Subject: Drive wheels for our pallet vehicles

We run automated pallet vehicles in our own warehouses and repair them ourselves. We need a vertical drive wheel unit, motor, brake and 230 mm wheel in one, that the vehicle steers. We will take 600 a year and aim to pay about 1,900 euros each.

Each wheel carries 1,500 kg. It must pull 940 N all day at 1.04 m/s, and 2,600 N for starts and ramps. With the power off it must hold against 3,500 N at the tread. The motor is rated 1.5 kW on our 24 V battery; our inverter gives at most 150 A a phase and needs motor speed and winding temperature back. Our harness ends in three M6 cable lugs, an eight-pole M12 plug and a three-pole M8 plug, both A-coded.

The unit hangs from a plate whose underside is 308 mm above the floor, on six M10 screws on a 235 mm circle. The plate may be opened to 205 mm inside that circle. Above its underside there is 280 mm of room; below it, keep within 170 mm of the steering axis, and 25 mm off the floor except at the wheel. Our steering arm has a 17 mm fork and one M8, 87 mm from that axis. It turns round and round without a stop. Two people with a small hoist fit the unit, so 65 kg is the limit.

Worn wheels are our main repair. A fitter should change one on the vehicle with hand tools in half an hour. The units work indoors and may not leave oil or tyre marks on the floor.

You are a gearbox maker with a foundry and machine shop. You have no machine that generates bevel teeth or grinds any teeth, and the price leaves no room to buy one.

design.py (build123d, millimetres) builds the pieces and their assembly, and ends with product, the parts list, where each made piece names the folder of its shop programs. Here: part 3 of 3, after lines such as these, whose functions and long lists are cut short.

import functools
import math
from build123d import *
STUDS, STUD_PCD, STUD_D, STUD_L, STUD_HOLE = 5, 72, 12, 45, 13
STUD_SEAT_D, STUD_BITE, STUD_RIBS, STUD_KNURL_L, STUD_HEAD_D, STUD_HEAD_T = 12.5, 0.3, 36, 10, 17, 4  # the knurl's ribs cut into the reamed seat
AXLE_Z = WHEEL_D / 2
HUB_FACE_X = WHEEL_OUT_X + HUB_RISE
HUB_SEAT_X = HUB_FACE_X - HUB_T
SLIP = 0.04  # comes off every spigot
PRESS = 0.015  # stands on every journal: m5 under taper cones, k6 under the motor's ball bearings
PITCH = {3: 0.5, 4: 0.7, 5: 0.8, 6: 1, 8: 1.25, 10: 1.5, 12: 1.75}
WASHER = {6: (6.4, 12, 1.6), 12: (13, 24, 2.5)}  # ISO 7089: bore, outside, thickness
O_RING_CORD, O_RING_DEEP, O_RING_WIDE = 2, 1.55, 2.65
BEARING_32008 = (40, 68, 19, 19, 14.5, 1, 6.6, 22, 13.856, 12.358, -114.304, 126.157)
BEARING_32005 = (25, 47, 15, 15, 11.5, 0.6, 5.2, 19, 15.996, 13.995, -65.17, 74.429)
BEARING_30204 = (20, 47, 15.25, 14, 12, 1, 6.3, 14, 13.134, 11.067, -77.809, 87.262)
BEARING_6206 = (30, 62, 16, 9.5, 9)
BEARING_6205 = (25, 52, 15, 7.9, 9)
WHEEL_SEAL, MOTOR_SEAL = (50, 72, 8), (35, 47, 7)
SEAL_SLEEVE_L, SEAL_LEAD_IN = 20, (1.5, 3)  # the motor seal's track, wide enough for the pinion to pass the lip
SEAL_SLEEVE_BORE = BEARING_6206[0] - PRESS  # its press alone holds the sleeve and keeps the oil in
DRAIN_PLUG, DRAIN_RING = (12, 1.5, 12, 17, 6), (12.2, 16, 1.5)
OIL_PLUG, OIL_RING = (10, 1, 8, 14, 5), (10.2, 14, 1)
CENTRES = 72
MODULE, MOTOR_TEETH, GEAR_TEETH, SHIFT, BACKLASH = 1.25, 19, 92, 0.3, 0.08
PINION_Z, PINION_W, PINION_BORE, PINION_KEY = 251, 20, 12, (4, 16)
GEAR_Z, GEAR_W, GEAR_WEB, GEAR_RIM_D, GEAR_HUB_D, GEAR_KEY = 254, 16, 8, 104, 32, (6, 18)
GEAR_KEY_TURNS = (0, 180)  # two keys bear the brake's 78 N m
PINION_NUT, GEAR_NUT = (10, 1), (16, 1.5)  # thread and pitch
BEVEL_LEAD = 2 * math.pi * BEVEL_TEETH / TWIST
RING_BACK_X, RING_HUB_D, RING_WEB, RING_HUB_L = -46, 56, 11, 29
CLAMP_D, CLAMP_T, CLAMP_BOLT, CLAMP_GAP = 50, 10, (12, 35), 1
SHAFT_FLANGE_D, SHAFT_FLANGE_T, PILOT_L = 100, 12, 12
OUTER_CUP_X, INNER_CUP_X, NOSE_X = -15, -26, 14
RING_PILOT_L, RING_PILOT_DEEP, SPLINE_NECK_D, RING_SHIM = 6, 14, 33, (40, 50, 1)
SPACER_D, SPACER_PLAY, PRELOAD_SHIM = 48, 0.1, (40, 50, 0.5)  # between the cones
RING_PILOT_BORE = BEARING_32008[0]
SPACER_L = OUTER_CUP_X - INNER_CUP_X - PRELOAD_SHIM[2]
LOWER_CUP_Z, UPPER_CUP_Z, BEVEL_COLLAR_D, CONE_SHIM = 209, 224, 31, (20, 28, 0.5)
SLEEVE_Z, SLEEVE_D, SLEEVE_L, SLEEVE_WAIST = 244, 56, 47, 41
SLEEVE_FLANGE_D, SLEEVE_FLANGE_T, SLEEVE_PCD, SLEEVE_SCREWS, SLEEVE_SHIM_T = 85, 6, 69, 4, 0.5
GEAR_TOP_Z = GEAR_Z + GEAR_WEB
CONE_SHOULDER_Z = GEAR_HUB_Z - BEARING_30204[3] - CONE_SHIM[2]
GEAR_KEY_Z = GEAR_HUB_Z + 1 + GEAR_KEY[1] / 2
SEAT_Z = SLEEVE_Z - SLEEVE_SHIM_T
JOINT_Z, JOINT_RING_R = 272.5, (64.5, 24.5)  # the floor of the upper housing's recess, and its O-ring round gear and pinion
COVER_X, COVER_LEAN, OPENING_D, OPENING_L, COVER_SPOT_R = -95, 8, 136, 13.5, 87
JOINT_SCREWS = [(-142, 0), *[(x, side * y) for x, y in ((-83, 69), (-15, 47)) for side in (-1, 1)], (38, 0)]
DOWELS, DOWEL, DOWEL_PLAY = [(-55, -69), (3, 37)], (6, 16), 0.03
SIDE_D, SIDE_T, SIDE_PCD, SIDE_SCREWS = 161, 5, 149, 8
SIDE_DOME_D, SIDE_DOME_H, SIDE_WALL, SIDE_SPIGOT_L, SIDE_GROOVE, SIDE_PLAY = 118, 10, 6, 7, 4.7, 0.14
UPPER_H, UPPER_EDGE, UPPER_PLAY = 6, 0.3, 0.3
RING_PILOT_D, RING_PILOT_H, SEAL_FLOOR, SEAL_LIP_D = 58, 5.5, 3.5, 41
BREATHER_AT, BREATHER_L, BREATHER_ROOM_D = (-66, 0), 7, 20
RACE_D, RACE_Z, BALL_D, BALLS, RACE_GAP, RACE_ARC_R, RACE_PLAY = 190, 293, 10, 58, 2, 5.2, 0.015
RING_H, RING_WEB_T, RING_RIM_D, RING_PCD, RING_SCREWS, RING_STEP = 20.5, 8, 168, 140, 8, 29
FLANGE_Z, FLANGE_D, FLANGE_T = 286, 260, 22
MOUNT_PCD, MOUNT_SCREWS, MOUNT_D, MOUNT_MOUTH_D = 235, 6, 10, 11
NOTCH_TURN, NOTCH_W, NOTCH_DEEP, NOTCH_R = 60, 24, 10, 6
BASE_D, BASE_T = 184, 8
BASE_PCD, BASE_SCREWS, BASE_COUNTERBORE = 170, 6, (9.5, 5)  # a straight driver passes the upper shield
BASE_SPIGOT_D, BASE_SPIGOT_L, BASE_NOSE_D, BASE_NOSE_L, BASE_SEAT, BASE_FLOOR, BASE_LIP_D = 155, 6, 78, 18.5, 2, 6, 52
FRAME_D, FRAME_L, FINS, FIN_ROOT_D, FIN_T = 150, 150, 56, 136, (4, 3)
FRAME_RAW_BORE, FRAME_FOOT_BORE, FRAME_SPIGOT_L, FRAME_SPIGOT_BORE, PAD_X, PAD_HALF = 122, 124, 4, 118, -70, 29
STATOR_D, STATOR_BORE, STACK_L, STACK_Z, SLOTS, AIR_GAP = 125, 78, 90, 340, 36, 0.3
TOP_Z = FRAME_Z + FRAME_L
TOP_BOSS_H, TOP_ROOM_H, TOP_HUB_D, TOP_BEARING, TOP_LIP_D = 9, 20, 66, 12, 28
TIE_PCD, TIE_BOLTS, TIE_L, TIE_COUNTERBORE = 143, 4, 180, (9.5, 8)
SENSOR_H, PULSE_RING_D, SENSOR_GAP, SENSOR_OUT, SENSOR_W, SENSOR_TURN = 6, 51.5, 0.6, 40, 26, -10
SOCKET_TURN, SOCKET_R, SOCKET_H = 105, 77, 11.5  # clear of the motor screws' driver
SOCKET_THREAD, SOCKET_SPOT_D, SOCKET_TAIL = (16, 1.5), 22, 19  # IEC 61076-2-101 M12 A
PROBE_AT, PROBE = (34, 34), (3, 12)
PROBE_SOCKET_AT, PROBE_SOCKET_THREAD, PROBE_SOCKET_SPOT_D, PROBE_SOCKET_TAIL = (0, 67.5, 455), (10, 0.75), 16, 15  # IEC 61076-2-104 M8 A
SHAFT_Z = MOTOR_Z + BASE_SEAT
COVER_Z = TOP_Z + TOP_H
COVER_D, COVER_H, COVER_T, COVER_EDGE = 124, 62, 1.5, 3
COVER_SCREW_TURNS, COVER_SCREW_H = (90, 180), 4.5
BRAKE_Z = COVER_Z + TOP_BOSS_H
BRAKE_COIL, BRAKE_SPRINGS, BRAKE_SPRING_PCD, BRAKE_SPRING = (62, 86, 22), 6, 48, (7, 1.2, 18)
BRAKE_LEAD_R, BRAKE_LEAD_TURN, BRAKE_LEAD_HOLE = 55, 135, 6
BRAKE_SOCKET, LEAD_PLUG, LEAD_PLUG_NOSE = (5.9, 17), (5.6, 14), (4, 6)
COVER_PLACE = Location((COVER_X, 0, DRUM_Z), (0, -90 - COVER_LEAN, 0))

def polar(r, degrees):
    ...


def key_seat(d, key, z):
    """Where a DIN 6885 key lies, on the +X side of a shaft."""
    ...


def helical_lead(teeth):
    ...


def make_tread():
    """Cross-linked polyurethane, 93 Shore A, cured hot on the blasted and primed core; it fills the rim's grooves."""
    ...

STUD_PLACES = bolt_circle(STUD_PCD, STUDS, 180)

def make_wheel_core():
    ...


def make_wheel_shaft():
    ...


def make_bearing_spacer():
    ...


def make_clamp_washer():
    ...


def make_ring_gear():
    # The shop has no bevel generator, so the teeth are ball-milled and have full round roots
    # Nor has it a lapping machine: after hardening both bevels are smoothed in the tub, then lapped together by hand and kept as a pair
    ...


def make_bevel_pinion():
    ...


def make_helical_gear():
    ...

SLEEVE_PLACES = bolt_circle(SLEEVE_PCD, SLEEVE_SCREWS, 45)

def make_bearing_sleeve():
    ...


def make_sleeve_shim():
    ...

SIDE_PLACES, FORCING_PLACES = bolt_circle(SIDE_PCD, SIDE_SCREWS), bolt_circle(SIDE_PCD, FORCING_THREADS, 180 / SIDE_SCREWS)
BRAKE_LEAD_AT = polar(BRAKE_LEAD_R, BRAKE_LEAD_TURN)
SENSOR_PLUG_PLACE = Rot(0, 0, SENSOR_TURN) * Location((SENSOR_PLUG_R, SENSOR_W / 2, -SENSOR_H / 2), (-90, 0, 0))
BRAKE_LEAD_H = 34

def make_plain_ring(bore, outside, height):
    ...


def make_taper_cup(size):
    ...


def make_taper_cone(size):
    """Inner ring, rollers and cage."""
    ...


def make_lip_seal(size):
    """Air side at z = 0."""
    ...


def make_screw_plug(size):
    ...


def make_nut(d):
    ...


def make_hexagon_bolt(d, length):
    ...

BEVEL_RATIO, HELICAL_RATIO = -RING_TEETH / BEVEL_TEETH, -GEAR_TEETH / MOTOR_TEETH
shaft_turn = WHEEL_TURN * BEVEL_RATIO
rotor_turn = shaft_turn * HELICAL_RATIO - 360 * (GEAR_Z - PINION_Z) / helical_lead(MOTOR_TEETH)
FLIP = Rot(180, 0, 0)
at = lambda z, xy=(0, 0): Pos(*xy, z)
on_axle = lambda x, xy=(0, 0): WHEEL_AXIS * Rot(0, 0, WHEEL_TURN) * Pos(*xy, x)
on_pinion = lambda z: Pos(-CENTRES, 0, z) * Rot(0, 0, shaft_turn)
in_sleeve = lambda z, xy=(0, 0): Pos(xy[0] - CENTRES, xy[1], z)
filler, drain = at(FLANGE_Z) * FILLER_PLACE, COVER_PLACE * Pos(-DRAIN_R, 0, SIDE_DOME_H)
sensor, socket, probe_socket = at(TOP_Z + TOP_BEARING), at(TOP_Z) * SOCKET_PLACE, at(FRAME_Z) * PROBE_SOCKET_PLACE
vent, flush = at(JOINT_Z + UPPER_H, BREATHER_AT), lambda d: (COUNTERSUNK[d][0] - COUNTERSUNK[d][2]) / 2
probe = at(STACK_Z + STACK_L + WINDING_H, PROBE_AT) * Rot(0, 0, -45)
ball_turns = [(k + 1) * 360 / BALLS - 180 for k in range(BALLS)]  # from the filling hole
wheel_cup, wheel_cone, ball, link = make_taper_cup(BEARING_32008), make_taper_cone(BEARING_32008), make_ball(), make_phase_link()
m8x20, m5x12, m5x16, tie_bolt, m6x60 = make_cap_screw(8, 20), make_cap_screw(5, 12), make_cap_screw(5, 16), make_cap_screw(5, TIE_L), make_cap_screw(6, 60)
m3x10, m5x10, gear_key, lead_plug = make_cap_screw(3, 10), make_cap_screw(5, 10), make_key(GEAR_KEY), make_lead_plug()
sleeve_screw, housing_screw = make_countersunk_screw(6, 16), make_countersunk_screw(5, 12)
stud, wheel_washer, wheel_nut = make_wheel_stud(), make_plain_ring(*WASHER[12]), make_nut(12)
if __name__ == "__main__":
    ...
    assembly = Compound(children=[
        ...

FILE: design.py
        *[COVER_PLACE * at(SIDE_T, p) * m5x12 for p in SIDE_PLACES],  # Cover screw
        drain * make_plain_ring(*DRAIN_RING),  # Sealing ring-1
        drain * at(DRAIN_RING[2]) * make_screw_plug(DRAIN_PLUG),  # Oil plug-1
        in_sleeve(SEAT_Z) * make_sleeve_shim(),  # Sleeve shim-1
        in_sleeve(SLEEVE_Z) * make_bearing_sleeve(),  # Bearing sleeve-1
        *[in_sleeve(SLEEVE_Z + SLEEVE_FLANGE_T + flush(6), p) * sleeve_screw for p in SLEEVE_PLACES],  # Sleeve screw
        in_sleeve(LOWER_CUP_Z) * FLIP * make_taper_cup(BEARING_32005),  # Lower pinion bearing cup-1
        in_sleeve(UPPER_CUP_Z) * make_taper_cup(BEARING_30204),  # Upper pinion bearing cup-1
        *[place * wheel_cup for place in (on_axle(OUTER_CUP_X), on_axle(INNER_CUP_X) * FLIP)],  # Wheel bearing cup
        on_axle(NOSE_X) * FLIP * make_lip_seal(WHEEL_SEAL),  # Wheel shaft seal-1
        on_pinion(AXLE_Z) * make_bevel_pinion(),  # Bevel pinion shaft-1
        on_pinion(LOWER_CUP_Z) * FLIP * make_taper_cone(BEARING_32005),  # Lower pinion bearing cone-1
        on_pinion(CONE_SHOULDER_Z) * make_plain_ring(CONE_SHIM[0] + 0.03, *CONE_SHIM[1:]),  # Pinion bearing shim-1
        on_pinion(UPPER_CUP_Z) * make_taper_cone(BEARING_30204),  # Upper pinion bearing cone-1
        *[on_pinion(0) * Rot(0, 0, a) * key_seat(BEARING_30204[0], GEAR_KEY, GEAR_KEY_Z).location * gear_key for a in GEAR_KEY_TURNS],  # Gear key
        on_pinion(GEAR_Z) * make_helical_gear(),  # Helical gear-1
        on_pinion(GEAR_TOP_Z) * make_nut(GEAR_NUT[0]),  # Gear nut, thread lock-1
        on_axle(0) * make_wheel_shaft(),  # Wheel shaft-1
        *[place * wheel_cone for place in (on_axle(OUTER_CUP_X), on_axle(INNER_CUP_X) * FLIP)],  # Wheel bearing cone
        on_axle(OUTER_CUP_X - SPACER_L) * make_bearing_spacer(),  # Bearing spacer-1
        on_axle(INNER_CUP_X) * make_plain_ring(PRELOAD_SHIM[0] + 0.03, *PRELOAD_SHIM[1:]),  # Preload shim-1
        on_axle(RING_BACK_X) * make_plain_ring(RING_SHIM[0] + 0.03, *RING_SHIM[1:]),  # Ring gear shim-1

        on_axle(-CENTRES) * make_ring_gear(),  # Bevel ring gear-1
        on_axle(RING_BACK_X - RING_HUB_L) * FLIP * make_clamp_washer(),  # Clamp washer-1
        on_axle(RING_BACK_X - RING_HUB_L - CLAMP_T) * FLIP * make_hexagon_bolt(*CLAMP_BOLT),  # Clamp bolt, thread lock-1
        *[on_axle(HUB_SEAT_X - SHAFT_FLANGE_T, p) * FLIP * stud for p in STUD_PLACES],  # Wheel stud
        on_axle(0) * make_wheel_core(),  # Wheel core-1
        on_axle(0) * make_tread(),  # Tread-1
        *[on_axle(HUB_FACE_X, p) * wheel_washer for p in STUD_PLACES],  # Wheel washer
        *[on_axle(HUB_FACE_X + WASHER[12][2], p) * wheel_nut for p in STUD_PLACES],  # Wheel nut
    ])

    X, Y, Z, BACK, BELOW = [1, 0, 0], [0, 1, 0], [0, 0, 1], [-1, 0, 0], [0, 0, -1]
    outward, to_notch = list(COVER_PLACE.z_axis.direction), [*polar(1, NOTCH_TURN), 0]
    copies = lambda name, count: [f"{name}-{k + 1}" for k in range(count)]
    put = lambda names, way=Z, travel=40, **more: {"put": [names] if isinstance(names, str) else names, "from": way, "travel": travel, **more}
    first = lambda *names: {"put": list(names)}
    group = lambda name, *steps: {"group": name, "steps": list(steps)}
    radial = lambda degrees: [*polar(1, degrees), 0]
    made = lambda folder, material, finish: {"folder": folder, "material": material, "finish": finish}
    bought = lambda name, material, finish, grams, **more: {"bought": name, "material": material, "finish": finish, "grams": grams, **more}
    black = lambda name: {"bought": name, "finish": "blackened steel"}
    thread = lambda d, pitch, start, end: [{"male": True, "d": d, "pitch": pitch, "from": [0, 0, start], "to": [0, 0, end]}]
    taper = lambda name, size, cup, cone: {f"{name} cup": bought(f"taper roller bearing {size}", "bearing steel 100Cr6", "ground steel", cup),
                                           f"{name} cone": bought(f"taper roller bearing {size}", "bearing steel 100Cr6", "ground steel", cone)}
    PAINT, CASE_STEEL, ALLOY_STEEL = "#2b2b2d paint", "case-hardening steel 16MnCr5", "alloy steel 42CrMo4"
    MOTOR = "frameless induction motor, 4 poles, 125 x 90, 24 V 76 A 1500 W, 5.5 N m at 2590 rpm"
    BRAKE = "spring-applied brake 16 N m, 24 V 30 W with varistor, bore 20, 116 x 50, flange"
    ENCODER, UPPER_BEARING = "magnetic ring encoder, bearingless, bore 25, two channels of 64 pulses, 5 to 18 V 20 mA", "deep groove ball bearing 6205-2RS C3, 25 x 52 x 15"
    MOTOR_BEARING, SOCKET = "deep groove ball bearing 6206-2RS C3, 30 x 62 x 16", "panel socket M12, A-coded, 8 poles, 30 V 2 A, with M16x1.5 shank and leads"
    PROBE_SOCKET, FILLER_PLUG = "panel socket M8, A-coded, 3 poles, 60 V 3 A, with M10x0.75 shank", "screw plug DIN908 M10x1, steel, hexagon socket 5"
    brake = ["Brake magnet body-1", "Brake coil-1", "Brake armature-1", "Brake disc-1", *copies("Brake spring", BRAKE_SPRINGS)]
    plug_thread = lambda size: thread(size[0], size[1], -1.5 * size[1], -size[2])
    lead = lambda place, x, y, z: ["frame", list((place * Pos(x, y, z)).position), list(place.z_axis.direction)]
    # A point of a lead's way under the upper shield: radius, turn and height, then its heading and rise.
    round_shaft = lambda r, turn, z, heading, rise=0: ["frame", [*polar(r, turn), TOP_Z + z], [*polar(1, heading), rise]]

    product = {
        "name": "AGV vertical drive wheel unit",
        "yearly": 600,
        "part_of": "automated guided vehicle",
        "stands": False,
        "mounted": ["Mounting flange-1"],
        "pieces": {
            "Main housing": made("main_housing", "ductile iron", PAINT),
            "Upper housing": made("upper_housing", "cast iron", PAINT),
            "Side cover": made("side_cover", "cast iron", PAINT),
            "Mounting flange": made("mounting_flange", ALLOY_STEEL, PAINT),
            "Swivel ring": made("swivel_ring", ALLOY_STEEL, "blackened steel"),
            "Filling plug": made("filling_plug", "steel C45", "blackened steel"),
            "Wheel core": made("wheel_core", "ductile iron", PAINT),
            "Tread": made("tread", "rubber", "#c47f4e rubber"),
            "Wheel shaft": made("wheel_shaft", ALLOY_STEEL, "steel"),
            "Bevel ring gear": made("ring_gear", CASE_STEEL, "steel"),
            "Bearing spacer": made("bearing_spacer", "steel C45", "steel"),
            "Clamp washer": made("clamp_washer", ALLOY_STEEL, "steel"),
            "Bevel pinion shaft": made("bevel_pinion", CASE_STEEL, "steel"),
            "Bearing sleeve": made("bearing_sleeve", "steel C45", "steel"),
            "Sleeve shim": made("sleeve_shim", "steel DC01", "steel"),
            "Helical gear": made("helical_gear", CASE_STEEL, "steel"),
            "Motor pinion": made("motor_pinion", CASE_STEEL, "steel"),
            "Motor shaft": made("motor_shaft", ALLOY_STEEL, "steel"),
            "Seal sleeve": made("seal_sleeve", "bearing steel 100Cr6", "ground steel"),
            "Lower end shield": made("lower_shield", "aluminium A356", "aluminium"),
            "Motor frame": made("motor_frame", "aluminium 6063-T6", "#2c2e30 anodised"),
            "Upper end shield": made("upper_shield", "aluminium A356", "#383a3c paint"),
            "Brake cover": made("brake_cover", "aluminium 5052-H32", "aluminium"),
            "Terminal block": made("terminal_block", "melamine", "light grey plastic"),
            "Lead plate": made("lead_plate", "PBT-GF30 V0", "light grey plastic"),
            "Phase link": made("phase_link", "copper", "tin"),
            "Stator core": bought(MOTOR, "electrical steel M400-50A", "steel", 3900),
            "Stator winding": bought(MOTOR, "copper", "copper", 2300),
            "Rotor core": bought(MOTOR, "electrical steel M400-50A", "steel", 2500),
            "Temperature sensor": bought("temperature sensor KTY84-130, in a sleeve, with leads", "PBT-GF30", "white plastic", 0.2),
            "Brake magnet body": bought(BRAKE, "mild steel S235", "zinc steel", 1950),
            "Brake coil": bought(BRAKE, "copper", "black plastic", 330),
            "Brake armature": bought(BRAKE, "mild steel S235", "zinc steel", 420),
            "Brake spring": bought(BRAKE, "spring steel", "steel", 1.5),
            "Brake disc": bought(BRAKE, "steel C45", "dark grey paint", 170),
            "Motor bearing outer ring": bought(MOTOR_BEARING, "bearing steel 100Cr6", "ground steel", 100),
            "Motor bearing inner ring": bought(MOTOR_BEARING, "bearing steel 100Cr6", "ground steel", 100),
            "Upper motor bearing outer ring": bought(UPPER_BEARING, "bearing steel 100Cr6", "ground steel", 65),
            "Upper motor bearing inner ring": bought(UPPER_BEARING, "bearing steel 100Cr6", "ground steel", 63),
            "Encoder head": bought(ENCODER, "PA6-GF30", "black plastic", 3),
            "Encoder ring": bought(ENCODER, "mild steel S235", "steel", 45),
            "Socket shell": bought(SOCKET, "brass C360", "nickel", 14, threads=thread(*SOCKET_THREAD, 0, -15)),
            "Socket insert": bought(SOCKET, "PA6-GF30", "black plastic", 3),
            "Sensor socket shell": bought(PROBE_SOCKET, "brass C360", "nickel", 5, threads=thread(*PROBE_SOCKET_THREAD, 0, -12)),
            "Sensor socket insert": bought(PROBE_SOCKET, "PA6-GF30", "black plastic", 1.1),
            "Encoder lead plug": bought("miniature round plug, 4 poles, keyed, 30 V 1 A, 5.6 x 14", "PBT-GF30", "black plastic", 0.8),
            "Brake lead socket": bought("miniature round socket, 2 poles, keyed, 30 V 2 A, 5.9 x 17, with leads", "PBT-GF30", "black plastic", 0.8),
            "Brake lead plug": bought("miniature round plug, 2 poles, keyed, 30 V 2 A, 5.6 x 14", "PBT-GF30", "black plastic", 0.8),
            "Link sleeve": bought("insulating sleeve 6 x 0.3, silicone, 180 C, 22 long", "silicone", "white plastic", 0.2),
            "Terminal sleeve": bought("spacer sleeve 6.2 x 9 x 10, brass", "brass C360", "nickel", 2.8),
            **taper("Wheel bearing", "32008, 40 x 68 x 19", 89, 181),
            **taper("Lower pinion bearing", "32005, 25 x 47 x 15", 36, 74),
            **taper("Upper pinion bearing", "30204, 20 x 47 x 15.25", 40, 80),
            "Swivel ball": {"bought": "BALL 10"},
            "Wheel shaft seal": bought("rotary shaft seal 50 x 72 x 8, type A, nbr", "rubber NBR", "black rubber", 33),
            "Motor shaft seal": bought("rotary shaft seal 35 x 47 x 7, type A, nbr", "rubber NBR", "black rubber", 12),
            "Swivel seal": bought("slewing ring lip seal, 188 x 3.5, nbr", "rubber NBR", "black rubber", 6),
            "Housing O-ring": bought("O-ring 140 x 2, nbr", "rubber NBR", "black rubber", 1.8),
            "Cover O-ring": bought("O-ring 132 x 2, nbr", "rubber NBR", "black rubber", 1.7),
            "Sealing ring": bought("flat sealing ring DIN 7603 12 x 16 x 1.5, copper, for M12", "copper", "copper", 1.1),
            "Oil plug": bought("screw plug DIN908 M12x1.5, steel, hexagon socket 6", "steel C45", "zinc steel", 13.4, threads=plug_thread(DRAIN_PLUG)),
            "Filler plug": bought(FILLER_PLUG, "steel C45", "zinc steel", 7, threads=plug_thread(OIL_PLUG)),
            "Plug ring": bought("flat sealing ring DIN 7603 10 x 14 x 1, copper, for M10", "copper", "copper", 0.6),
            "Breather": bought("gearbox breather plug M10x1 with splash guard, brass", "brass C360", "brass", 14, threads=thread(*OIL_PLUG[:2], 0, -BREATHER_L)),
            "Grease nipple": bought("grease nipple M6, DIN 71412 A, straight", "steel C45", "zinc steel", 3.1, threads=thread(6, 1, 0, -5.5)),
            "Stator pin": bought("slotted spring pin ISO 8752 3 x 12, heavy duty, 6.32 kN", "spring steel", "blackened steel", 0.4),
            "Wave washer": bought("wave spring washer for bearing 6205, 51.6 x 43.5 x 0.6, free height 3.8, 100 N at 2.4", "spring steel", "blackened steel", 2.85, flexible=True),
            "Bore circlip": bought("bore circlip DIN 472 62 x 2, groove 65 x 2.15", "spring steel", "blackened steel", 12, flexible=True),
            "Bearing circlip": bought("shaft circlip DIN 471 30 x 1.5, groove 28.6 x 1.6", "spring steel", "blackened steel", 3.2, flexible=True),
            "Brake circlip": bought("shaft circlip DIN 471 20 x 1.2, groove 19 x 1.3", "spring steel", "blackened steel", 1.3, flexible=True),
            "Brake key": bought("parallel key DIN6885 A 6 x 6 x 14, steel C45", "steel C45", "steel", 3.6),
            "Pinion key": bought("parallel key DIN6885 A 4 x 4 x 16, steel C45", "steel C45", "steel", 1.9),
            "Gear key": bought("parallel key DIN6885 A 6 x 6 x 18, steel C45", "steel C45", "steel", 4.7),
            # Each shim, the sleeve's too, is picked by thickness at assembly, to set tooth contact, backlash and preload.
            "Pinion bearing shim": bought("shim ring 20 x 28 x 0.5, steel, DIN 988", "steel DC01", "steel", 1.2),
            "Ring gear shim": bought("shim ring 40 x 50 x 1, spring steel, DIN 988", "spring steel", "steel", 5.5),
            "Preload shim": bought("shim ring 40 x 50 x 0.5, spring steel, DIN 988", "spring steel", "steel", 2.8),
            "Wheel stud": bought("knurled wheel stud M12 x 45, knurl 12.8, 10.9", "bolt steel 23MnB4", "zinc steel", 46, threads=thread(STUD_D, PITCH[STUD_D], -STUD_KNURL_L - 6, -STUD_L)),
            "Wheel washer": {"bought": "ISO7089 M12"},
            "Wheel nut": black("ISO4032 M12"),
            # Every screw goes in with medium thread lock; a name says so where little else would keep it tight.
            "Set screw, thread lock": black("ISO4026 M5x12"),
            "Clamp bolt, thread lock": {"bought": "ISO4017 M12x35"},
            "Pinion nut, thread lock": {"bought": "ISO4035 M10x1"},
            "Gear nut, thread lock": {"bought": "ISO4035 M16x1.5"},
            "Dowel": {"bought": "ISO2338 6x16"},
            "Ring screw": black("ISO4762 M8x20"),
            "Housing screw": black("ISO10642 M5x12"),
            "Cover screw": black("ISO4762 M5x12"),
            "Sleeve screw": black("ISO10642 M6x16"),
            "Motor screw": {"bought": "ISO4762 M5x10"},
            "Tie bolt": bought("motor through bolt M5 x 180, 8.8, hexagon socket 4", "bolt steel 23MnB4", "blackened steel", 29, threads=thread(5, PITCH[5], 22 - TIE_L, -TIE_L)),
            "Brake screw": {"bought": "ISO4762 M6x60"},
            "Brake cover screw, thread lock": {"bought": "ISO7380 M4x8"},
            "Plate screw": {"bought": "ISO7380 M4x8"},
            "Encoder screw": {"bought": "ISO4762 M3x10"},
            "Block screw": {"bought": "ISO4762 M5x16"},
            "Terminal stud": {"bought": "ISO4017 M6x30", "material": "brass C260", "finish": "nickel"},
            "Terminal washer": {"bought": "ISO7089 M6"},
            "Terminal nut": {"bought": "ISO4032 M6"},
        },
        "bodies": {
            "frame": ["Mounting flange-1"],
            "gearbox": ["Swivel ring-1", "Swivel seal-1", *copies("Ring screw", RING_SCREWS), "Upper housing-1", "Motor shaft seal-1", "Breather-1", "Filler plug-1", *copies("Plug ring", 2),
                        *copies("Housing screw", len(JOINT_SCREWS)), *copies("Dowel", 2),
                        "Housing O-ring-1", "Main housing-1", "Side cover-1", "Cover O-ring-1", *copies("Cover screw", SIDE_SCREWS), "Sealing ring-1", "Oil plug-1",
                        "Sleeve shim-1", "Bearing sleeve-1", *copies("Sleeve screw", SLEEVE_SCREWS), "Lower pinion bearing cup-1", "Upper pinion bearing cup-1", *copies("Wheel bearing cup", 2), "Wheel shaft seal-1"],
            "wheel": ["Wheel shaft-1", *copies("Wheel bearing cone", 2), "Bearing spacer-1", "Ring gear shim-1", "Bevel ring gear-1", "Preload shim-1", "Clamp washer-1", "Clamp bolt, thread lock-1", "Wheel core-1", "Tread-1",
                      *copies("Wheel stud", STUDS), *copies("Wheel washer", STUDS), *copies("Wheel nut", STUDS)],
            "pinion shaft": ["Bevel pinion shaft-1", "Lower pinion bearing cone-1", "Pinion bearing shim-1", "Upper pinion bearing cone-1", *copies("Gear key", 2), "Helical gear-1", "Gear nut, thread lock-1"],
            "rotor": ["Motor shaft-1", "Rotor core-1", "Motor bearing inner ring-1", "Bearing circlip-1", "Upper motor bearing inner ring-1", "Encoder ring-1", "Brake key-1", "Brake disc-1", "Brake circlip-1",
                      "Seal sleeve-1", "Pinion key-1", "Motor pinion-1", "Pinion nut, thread lock-1"],
        },
        "joins": [
            ["Stator core-1", "Motor frame-1", "press"],  # shrunk in, with the frame at 150 C
            ["Stator pin-1", "Motor frame-1", "press"],
            *[[sleeve, link, "press"] for sleeve, link in zip(copies("Link sleeve", 3), copies("Phase link", 3))],  # stretched on
            *[[sleeve, "Terminal block-1", "glue"] for sleeve in copies("Terminal sleeve", 3)],
            ["Brake lead socket-1", "Upper end shield-1", "glue"],
            ["Brake lead plug-1", "Brake lead socket-1", "press"],  # pushed in by hand, and held by its contacts
            ["Encoder lead plug-1", "Encoder head-1", "press"],  # likewise
            ["Temperature sensor-1", "Stator winding-1", "glue"],
            *[[link, "Stator winding-1", "solder"] for link in copies("Phase link", 3)],
            *[[part, "Motor shaft-1", "press"] for part in ("Rotor core-1", "Motor bearing inner ring-1", "Upper motor bearing inner ring-1", "Seal sleeve-1", "Motor pinion-1")],
            ["Encoder ring-1", "Motor shaft-1", "glue"],
            ["Socket insert-1", "Socket shell-1", "press"],  # as sold
            ["Sensor socket insert-1", "Sensor socket shell-1", "press"],  # as sold
            *[[part, "Main housing-1", "press"] for part in (*copies("Wheel bearing cup", 2), "Wheel shaft seal-1", *copies("Dowel", 2))],
            *[[cup, "Bearing sleeve-1", "press"] for cup in ("Lower pinion bearing cup-1", "Upper pinion bearing cup-1")],
            ["Motor shaft seal-1", "Upper housing-1", "press"],
            *[[part, "Bevel pinion shaft-1", "press"] for part in ("Lower pinion bearing cone-1", "Upper pinion bearing cone-1", "Helical gear-1")],
            *[[part, "Wheel shaft-1", "press"] for part in (*copies("Wheel bearing cone", 2), "Bevel ring gear-1", *copies("Wheel stud", STUDS))],
            ["Swivel seal-1", "Swivel ring-1", "glue"],
            ["Tread-1", "Wheel core-1", "overmould"],
        ],
        "joints": [
            {"name": "swivel", "type": "hinge", "on": "frame", "moves": "gearbox", "at": [0, 0, RACE_Z], "axis": Z, "holds_by": "load"},
            {"name": "wheel", "type": "hinge", "on": "gearbox", "moves": "wheel", "at": [0, 0, AXLE_Z], "axis": X},
            {"name": "pinion shaft", "type": "hinge", "on": "gearbox", "moves": "pinion shaft", "at": [-CENTRES, 0, LOWER_CUP_Z], "axis": Z},
            # The rotor's bearings sit in the motor's shields, which stand still; its angle counts from the gearbox, since in mesh it goes round with the swivel
            {"name": "rotor", "type": "hinge", "on": "gearbox", "moves": "rotor", "at": [0, 0, SHAFT_Z], "axis": Z},
        ],
        "couples": [
            {"follows": "pinion shaft", "drive": "wheel", "ratio": BEVEL_RATIO, "between": ["Bevel pinion shaft-1", "Bevel ring gear-1"]},
            {"follows": "rotor", "drive": "pinion shaft", "ratio": HELICAL_RATIO, "between": ["Motor pinion-1", "Helical gear-1"]},
        ],
        "drives": [{"joint": "wheel", "by": ["Stator core-1", "Rotor core-1"], "rated": 108, "peak": 300, "speed": 516, "brake": True}],
        # Supply: the vehicle's 24 V battery, through its fuse, main contactor and inverter; its stop button opens the contactor and the brake's supply.
        # Motor: three phases of 76 A (limited to 150 A, for 300 N m at the wheel) from the inverter, on 16 mm2 cables, to the three M6 studs; copper links of 16 mm2 lead on to the winding.
        # Brake: 24 V, 1.25 A from the inverter's brake output, pins 1 and 2 of the M12 socket, brake lead and its keyed plug.
        # Encoder: 12 V, 20 mA from the inverter, and channels A and B to its encoder input, pins 3 to 6, encoder lead and its keyed plug.
        # Winding sensor: 2 mA from the inverter's temperature input, pins 1 and 3 of the M8 socket in the frame, sensor lead.
        "cables": [
            {"d": 2.5, "finish": "black rubber", "through": [["frame", [*BRAKE_LEAD_AT, BRAKE_Z + BRAKE_LEAD_H], BELOW], ["frame", [*BRAKE_LEAD_AT, BRAKE_Z + LEAD_PLUG[1]], BELOW]]},
            {"d": 2.5, "finish": "black rubber", "through": [["frame", [*BRAKE_LEAD_AT, BRAKE_Z - BRAKE_SOCKET[1]], BELOW], round_shaft(45, BRAKE_LEAD_TURN, 1, BRAKE_LEAD_TURN - 150, -0.5),
                                                           round_shaft(38, SOCKET_TURN + 11, 2, SOCKET_TURN - 67, 0.5), lead(socket, -2.2, -1, -SOCKET_TAIL)]},
            {"d": 3, "finish": "grey rubber", "through": [lead(sensor * SENSOR_PLUG_PLACE, 0, 0, LEAD_PLUG[1]), round_shaft(48, 50, 9, 145), round_shaft(42, SOCKET_TURN - 19, 11, SOCKET_TURN + 66, 0.1),
                                                          lead(socket, 2.2, -1, -SOCKET_TAIL)]},
            {"d": 2, "finish": "white plastic", "through": [["frame", list((probe * Pos(-PROBE[1] / 2, 0, PROBE[0] / 2)).position), radial(135)], round_shaft(42, 80, -12, 160, 0.1),
                                                            lead(probe_socket, 0, 0, -PROBE_SOCKET_TAIL)]},
        ],
        # The sensor's lead is soldered to its socket while the frame is open, and the encoder is plugged in before the upper shield goes on; no lead joins the two.
        # The motor is lowered on two M5 guide rods in its screw holes. The oil and the swivel's grease go in last.
        "order": [
            first("Main housing-1"),
            put("Wheel bearing cup-1", X),
            put("Wheel bearing cup-2", BACK, 100),
            put("Wheel bearing cone-1", X),
            put("Wheel shaft seal-1", X),
            group("wheel shaft", first("Wheel shaft-1"), put(copies("Wheel stud", STUDS), BACK, 110)),
            put("@wheel shaft", X, 100),
            put("Bearing spacer-1", BACK, 100),
            put("Preload shim-1", BACK, 100),
            put("Wheel bearing cone-2", BACK, 100),
            put("Ring gear shim-1", BACK, 80),
            {"put": ["Bevel ring gear-1"], "path": [[2 - RING_HUB_L, 0, 0], [0, 0, -0.8], [-1.3, 0, 0], [0, 0, -1.2], [60 * way for way in outward]]},
            put("Clamp washer-1", BACK, 60),
            put("Clamp bolt, thread lock-1", BACK, 60),
            group("pinion cone", first("Bevel pinion shaft-1"), put("Lower pinion bearing cone-1", Z, 80), put("Pinion bearing shim-1", Z, 60)),
            group("sleeve", first("Bearing sleeve-1"), put("Lower pinion bearing cup-1", BELOW), put("Upper pinion bearing cup-1"), put("@pinion cone", BELOW, 90), put("Upper pinion bearing cone-1", Z, 60)),
            put("Sleeve shim-1"),
            put("@sleeve", Z, 110, lead=BEVEL_LEAD, at=[-CENTRES, 0, AXLE_Z]),
            put(copies("Sleeve screw", SLEEVE_SCREWS)),
            *[{"put": [key], "path": [[*polar(4, shaft_turn + a), 0], [0, 0, 40]]} for key, a in zip(copies("Gear key", 2), GEAR_KEY_TURNS)],
            put("Helical gear-1"),
            put("Gear nut, thread lock-1"),
            group("side cover", first("Side cover-1"), put("Cover O-ring-1", [-way for way in outward], 15), put("Sealing ring-1", outward), put("Oil plug-1", outward)),
            put("@side cover", outward),
            put(copies("Cover screw", SIDE_SCREWS), outward),
            put("Housing O-ring-1"),
            put(copies("Dowel", 2)),
            group("upper housing", first("Upper housing-1"), put("Motor shaft seal-1"), put("Plug ring-1"), put("Breather-1")),
            put("@upper housing"),
            put(copies("Housing screw", len(JOINT_SCREWS))),
            group("swivel", first("Swivel ring-1"), put("Swivel seal-1"), put("Mounting flange-1"),
                  *[put(f"Swivel ball-{k + 1}", to_notch, 45, turn={"at": [0, 0, RACE_Z], "axis": Z, "angle": -a}) for k, a in sorted(enumerate(ball_turns), key=lambda ball: -abs(ball[1]))],
                  put("Filling plug-1", to_notch), put("Set screw, thread lock-1"), put("Grease nipple-1", to_notch)),
            put("@swivel"),
            put(copies("Ring screw", RING_SCREWS), Z, 50),
            group("stator", first("Motor frame-1"), put(["Stator core-1", "Stator winding-1"], Z, 160), put("Stator pin-1", BACK), put("Temperature sensor-1"),
                  put(["Sensor socket shell-1", "Sensor socket insert-1"], Y)),
            group("terminal block", first("Terminal block-1"), put(copies("Terminal sleeve", 3), BACK), put(copies("Terminal stud", 3), X)),
            *[group(f"link {k + 1}", first(f"Phase link-{k + 1}"), put(f"Link sleeve-{k + 1}", X)) for k in range(3)],
            group("wired stator", first("@stator"), put("@terminal block", BACK), put(copies("Block screw", 2), BACK), put("Lead plate-1", BACK), put(copies("Plate screw", 2), BACK), *[put(f"@link {k + 1}", BACK) for k in range(3)],
                  *[put(copies(name, 6)[row:row + 3], BACK) for row in (0, 3) for name in ("Terminal washer", "Terminal nut")]),
            group("rotor", first("Motor shaft-1"), put("Rotor core-1", Z, 210), put("Encoder ring-1", Z, 80), put(["Upper motor bearing outer ring-1", "Upper motor bearing inner ring-1"], Z, 80)),
            group("upper shield", first("Upper end shield-1"), put(["Socket shell-1", "Socket insert-1"], radial(SOCKET_TURN)), put("Brake lead socket-1"), put("Encoder head-1", BELOW), put(copies("Encoder screw", 2), BELOW),
                  {"put": ["Encoder lead plug-1"], "path": [[*polar(LEAD_PLUG_NOSE[1] + 1, SENSOR_TURN + 90), 0], [0, 0, -40]]}),
            group("motor", first("Lower end shield-1"), put(["Motor bearing outer ring-1", "Motor bearing inner ring-1"], BELOW), put("Bore circlip-1", BELOW), put("@rotor", Z, 100), put("Bearing circlip-1", BELOW, 60),
                  put("Seal sleeve-1", BELOW, 60),
                  put("@wired stator", Z, 230), put("Wave washer-1", Z, 60), put("@upper shield", Z, 80), put(copies("Tie bolt", TIE_BOLTS), Z, 200),
                  put("Pinion key-1", radial(rotor_turn), 15), put("Motor pinion-1", BELOW), put("Pinion nut, thread lock-1", BELOW)),
            put("@motor", Z, 80, lead=helical_lead(MOTOR_TEETH), at=[0, 0, PINION_Z]),
            put(copies("Motor screw", BASE_SCREWS), Z, 240),
            put("Brake key-1", radial(rotor_turn), 15),
            put(brake),
            put("Brake circlip-1"),
            put(copies("Brake screw", 3), Z, 70),
            {"put": ["Brake lead plug-1"], "path": [[0, 0, LEAD_PLUG_NOSE[1] + 1], [*polar(30, BRAKE_LEAD_TURN), 0]]},
            put("Brake cover-1", Z, 70),
            *[put(screw, radial(a)) for screw, a in zip(copies("Brake cover screw, thread lock", 2), COVER_SCREW_TURNS)],
            group("wheel", first("Wheel core-1"), {"put": ["Tread-1"], "in_place": "poured"}),
            put("@wheel", X, 110),
            put(copies("Wheel washer", STUDS), X),
            put(copies("Wheel nut", STUDS), X),
            put("Plug ring-2", Y),
            put("Filler plug-1", Y),
        ],
        "show": [
            {"move": {"wheel": 360}, "seconds": 2, "steady": True},
            {"move": {"swivel": 90, "wheel": 540}, "seconds": 1.5},
            {"move": {"swivel": -90, "wheel": 900}, "seconds": 2},
            {"move": {"swivel": 0, "wheel": 1080}, "seconds": 1},
        ],
        # The classes count from the sizes as drawn, which already hold each fit's play or press.
        "tolerances": {
            "Main housing": {"general": "ISO 2768-mK", "datums": [[-40, 66, JOINT_Z], [SLEEVE_D / 2 - CENTRES, 0, UPPER_CUP_Z], [*DOWELS[0], JOINT_Z - 4]],
                             "features": [{"at": [-CENTRES, 0, UPPER_CUP_Z], "size": "H7", "position": 0.04}, *[{"at": [*p, JOINT_Z - 4], "position": 0.03} for p in DOWELS],
                                          *[{"at": [x, 0, AXLE_Z], "size": "JS7", "position": 0.04, "ra": 1.6} for x in (INNER_CUP_X - 7, OUTER_CUP_X + 7)],
                                          {"at": [NOSE_X - 4, 0, AXLE_Z], "size": "H8"}, {"at": list((COVER_PLACE * Pos(0, OPENING_D / 2, -5)).position), "size": "H9", "ra": 1.6}]},
            "Side cover": {"general": "ISO 2768-mK", "features": [{"at": [(OPENING_D - SIDE_PLAY) / 2, 0, -1], "size": "h8"},
                                                                  {"at": [(OPENING_D - SIDE_PLAY) / 2 - O_RING_DEEP, 0, O_RING_WIDE / 2 - SIDE_GROOVE], "size": "h9"}]},
            "Upper housing": {"general": "ISO 2768-mK", "datums": [[-40, 66, 0], [0, 0, SEAL_FLOOR + 3], [*DOWELS[0], 3]],
                              "features": [*[{"at": [*p, 3], "position": 0.03} for p in DOWELS], {"at": [(RING_PILOT_D - SLIP) / 2, 0, UPPER_H + 2], "size": "h7"},
                                           {"at": [0, 0, SEAL_FLOOR + 3], "size": "H8"}]},
            # Both races are ground to +-0.015 on the diameter, true to their datum bores within 0.03; the balls are picked from sizes 0.01 apart, to give each swivel its play.
            "Swivel ring": {"general": "ISO 2768-mK", "datums": [[50, 0, 0], [RING_PILOT_D / 2, 0, 4]], "features": [{"at": [RING_PILOT_D / 2, 0, 4], "size": "H7"}]},
            "Bearing sleeve": {"general": "ISO 2768-mK", "features": [*[{"at": [0, 0, z - SLEEVE_Z], "size": "JS7", "ra": 1.6} for z in (LOWER_CUP_Z - 5, UPPER_CUP_Z + 5)],
                                                                      {"at": [(SLEEVE_D - SLIP) / 2, 0, -SLEEVE_L / 2], "size": "h7"}]},
            "Wheel shaft": {"general": "ISO 2768-mK", "features": [{"at": [(BEARING_32008[0] + PRESS) / 2, 0, OUTER_CUP_X], "size": "js5", "ra": 0.8}, {"at": [WHEEL_SEAL[0] / 2, 0, NOSE_X - 4], "size": "h9", "ra": 0.4},
                                                                   *[{"at": [*p, HUB_SEAT_X - 6], "size": "H8"} for p in STUD_PLACES]]},
            "Bevel ring gear": {"general": "ISO 2768-mK", "features": [{"at": [RING_PILOT_BORE / 2, 0, RING_BACK_X + CENTRES - 3], "size": "H6"}]},
            "Motor shaft": {"general": "ISO 2768-mK", "features": [*[{"at": [(BEARING_6206[0] + PRESS) / 2, 0, z], "size": "h6", "ra": 0.4} for z in (-BEARING_6206[2] / 2, -BEARING_6206[2] - SEAL_SLEEVE_L / 2)],
                                                                   {"at": [(BEARING_6205[0] + PRESS) / 2, 0, TOP_Z + TOP_BEARING + BEARING_6205[2] / 2 - SHAFT_Z], "size": "h6", "ra": 0.4}]},
            "Seal sleeve": {"general": "ISO 2768-mK", "features": [{"at": [SEAL_SLEEVE_BORE / 2, 0, 10], "size": "JS6"}, {"at": [MOTOR_SEAL[0] / 2, 0, 10], "size": "h9", "ra": 0.4}]},
            "Mounting flange": {"general": "ISO 2768-mK", "datums": [[110, 0, FLANGE_T], [BASE_SPIGOT_D / 2, 0, FLANGE_T - 4]],
                                "features": [{"at": [BASE_SPIGOT_D / 2, 0, FLANGE_T - 4], "size": "H7"}]},
            "Lower end shield": {"general": "ISO 2768-mK", "features": [{"at": [(BASE_SPIGOT_D - SLIP) / 2, 0, -3], "size": "h7"}, {"at": [(FRAME_FOOT_BORE - SLIP) / 2, 0, BASE_T + 2], "size": "h7"},
                                                                        {"at": [0, 0, BASE_SEAT - 8], "size": "H7", "ra": 1.6}]},
            "Motor frame": {"general": "ISO 2768-mK", "features": [{"at": [STATOR_D / 2, 0, FRAME_L / 2], "size": "H7"}, {"at": [FRAME_FOOT_BORE / 2, 0, 3], "size": "H7"}]},
            "Upper end shield": {"general": "ISO 2768-mK", "features": [{"at": [(STATOR_D - SLIP) / 2, 0, -2], "size": "h7"}, {"at": [0, 0, TOP_BEARING + 7], "size": "H7", "ra": 1.6}]},
        },
        "carries": [{"on": ["Tread-1"], "newtons": 14700, "way": Z}],
        # The greatest load is the brake's: 16 N m through both stages, in an emergency stop.
        "spec": {"grams": 58000, "volts": 24, "watts": 1500, "rpm": 2590, "size": [None, FLANGE_D, COVER_Z + COVER_H], "mates": [["Mounting flange-1", f"PCD {MOUNT_PCD}"]],
                 "loads": [{"joint": "wheel", "newton_metres": 480}]},
    }
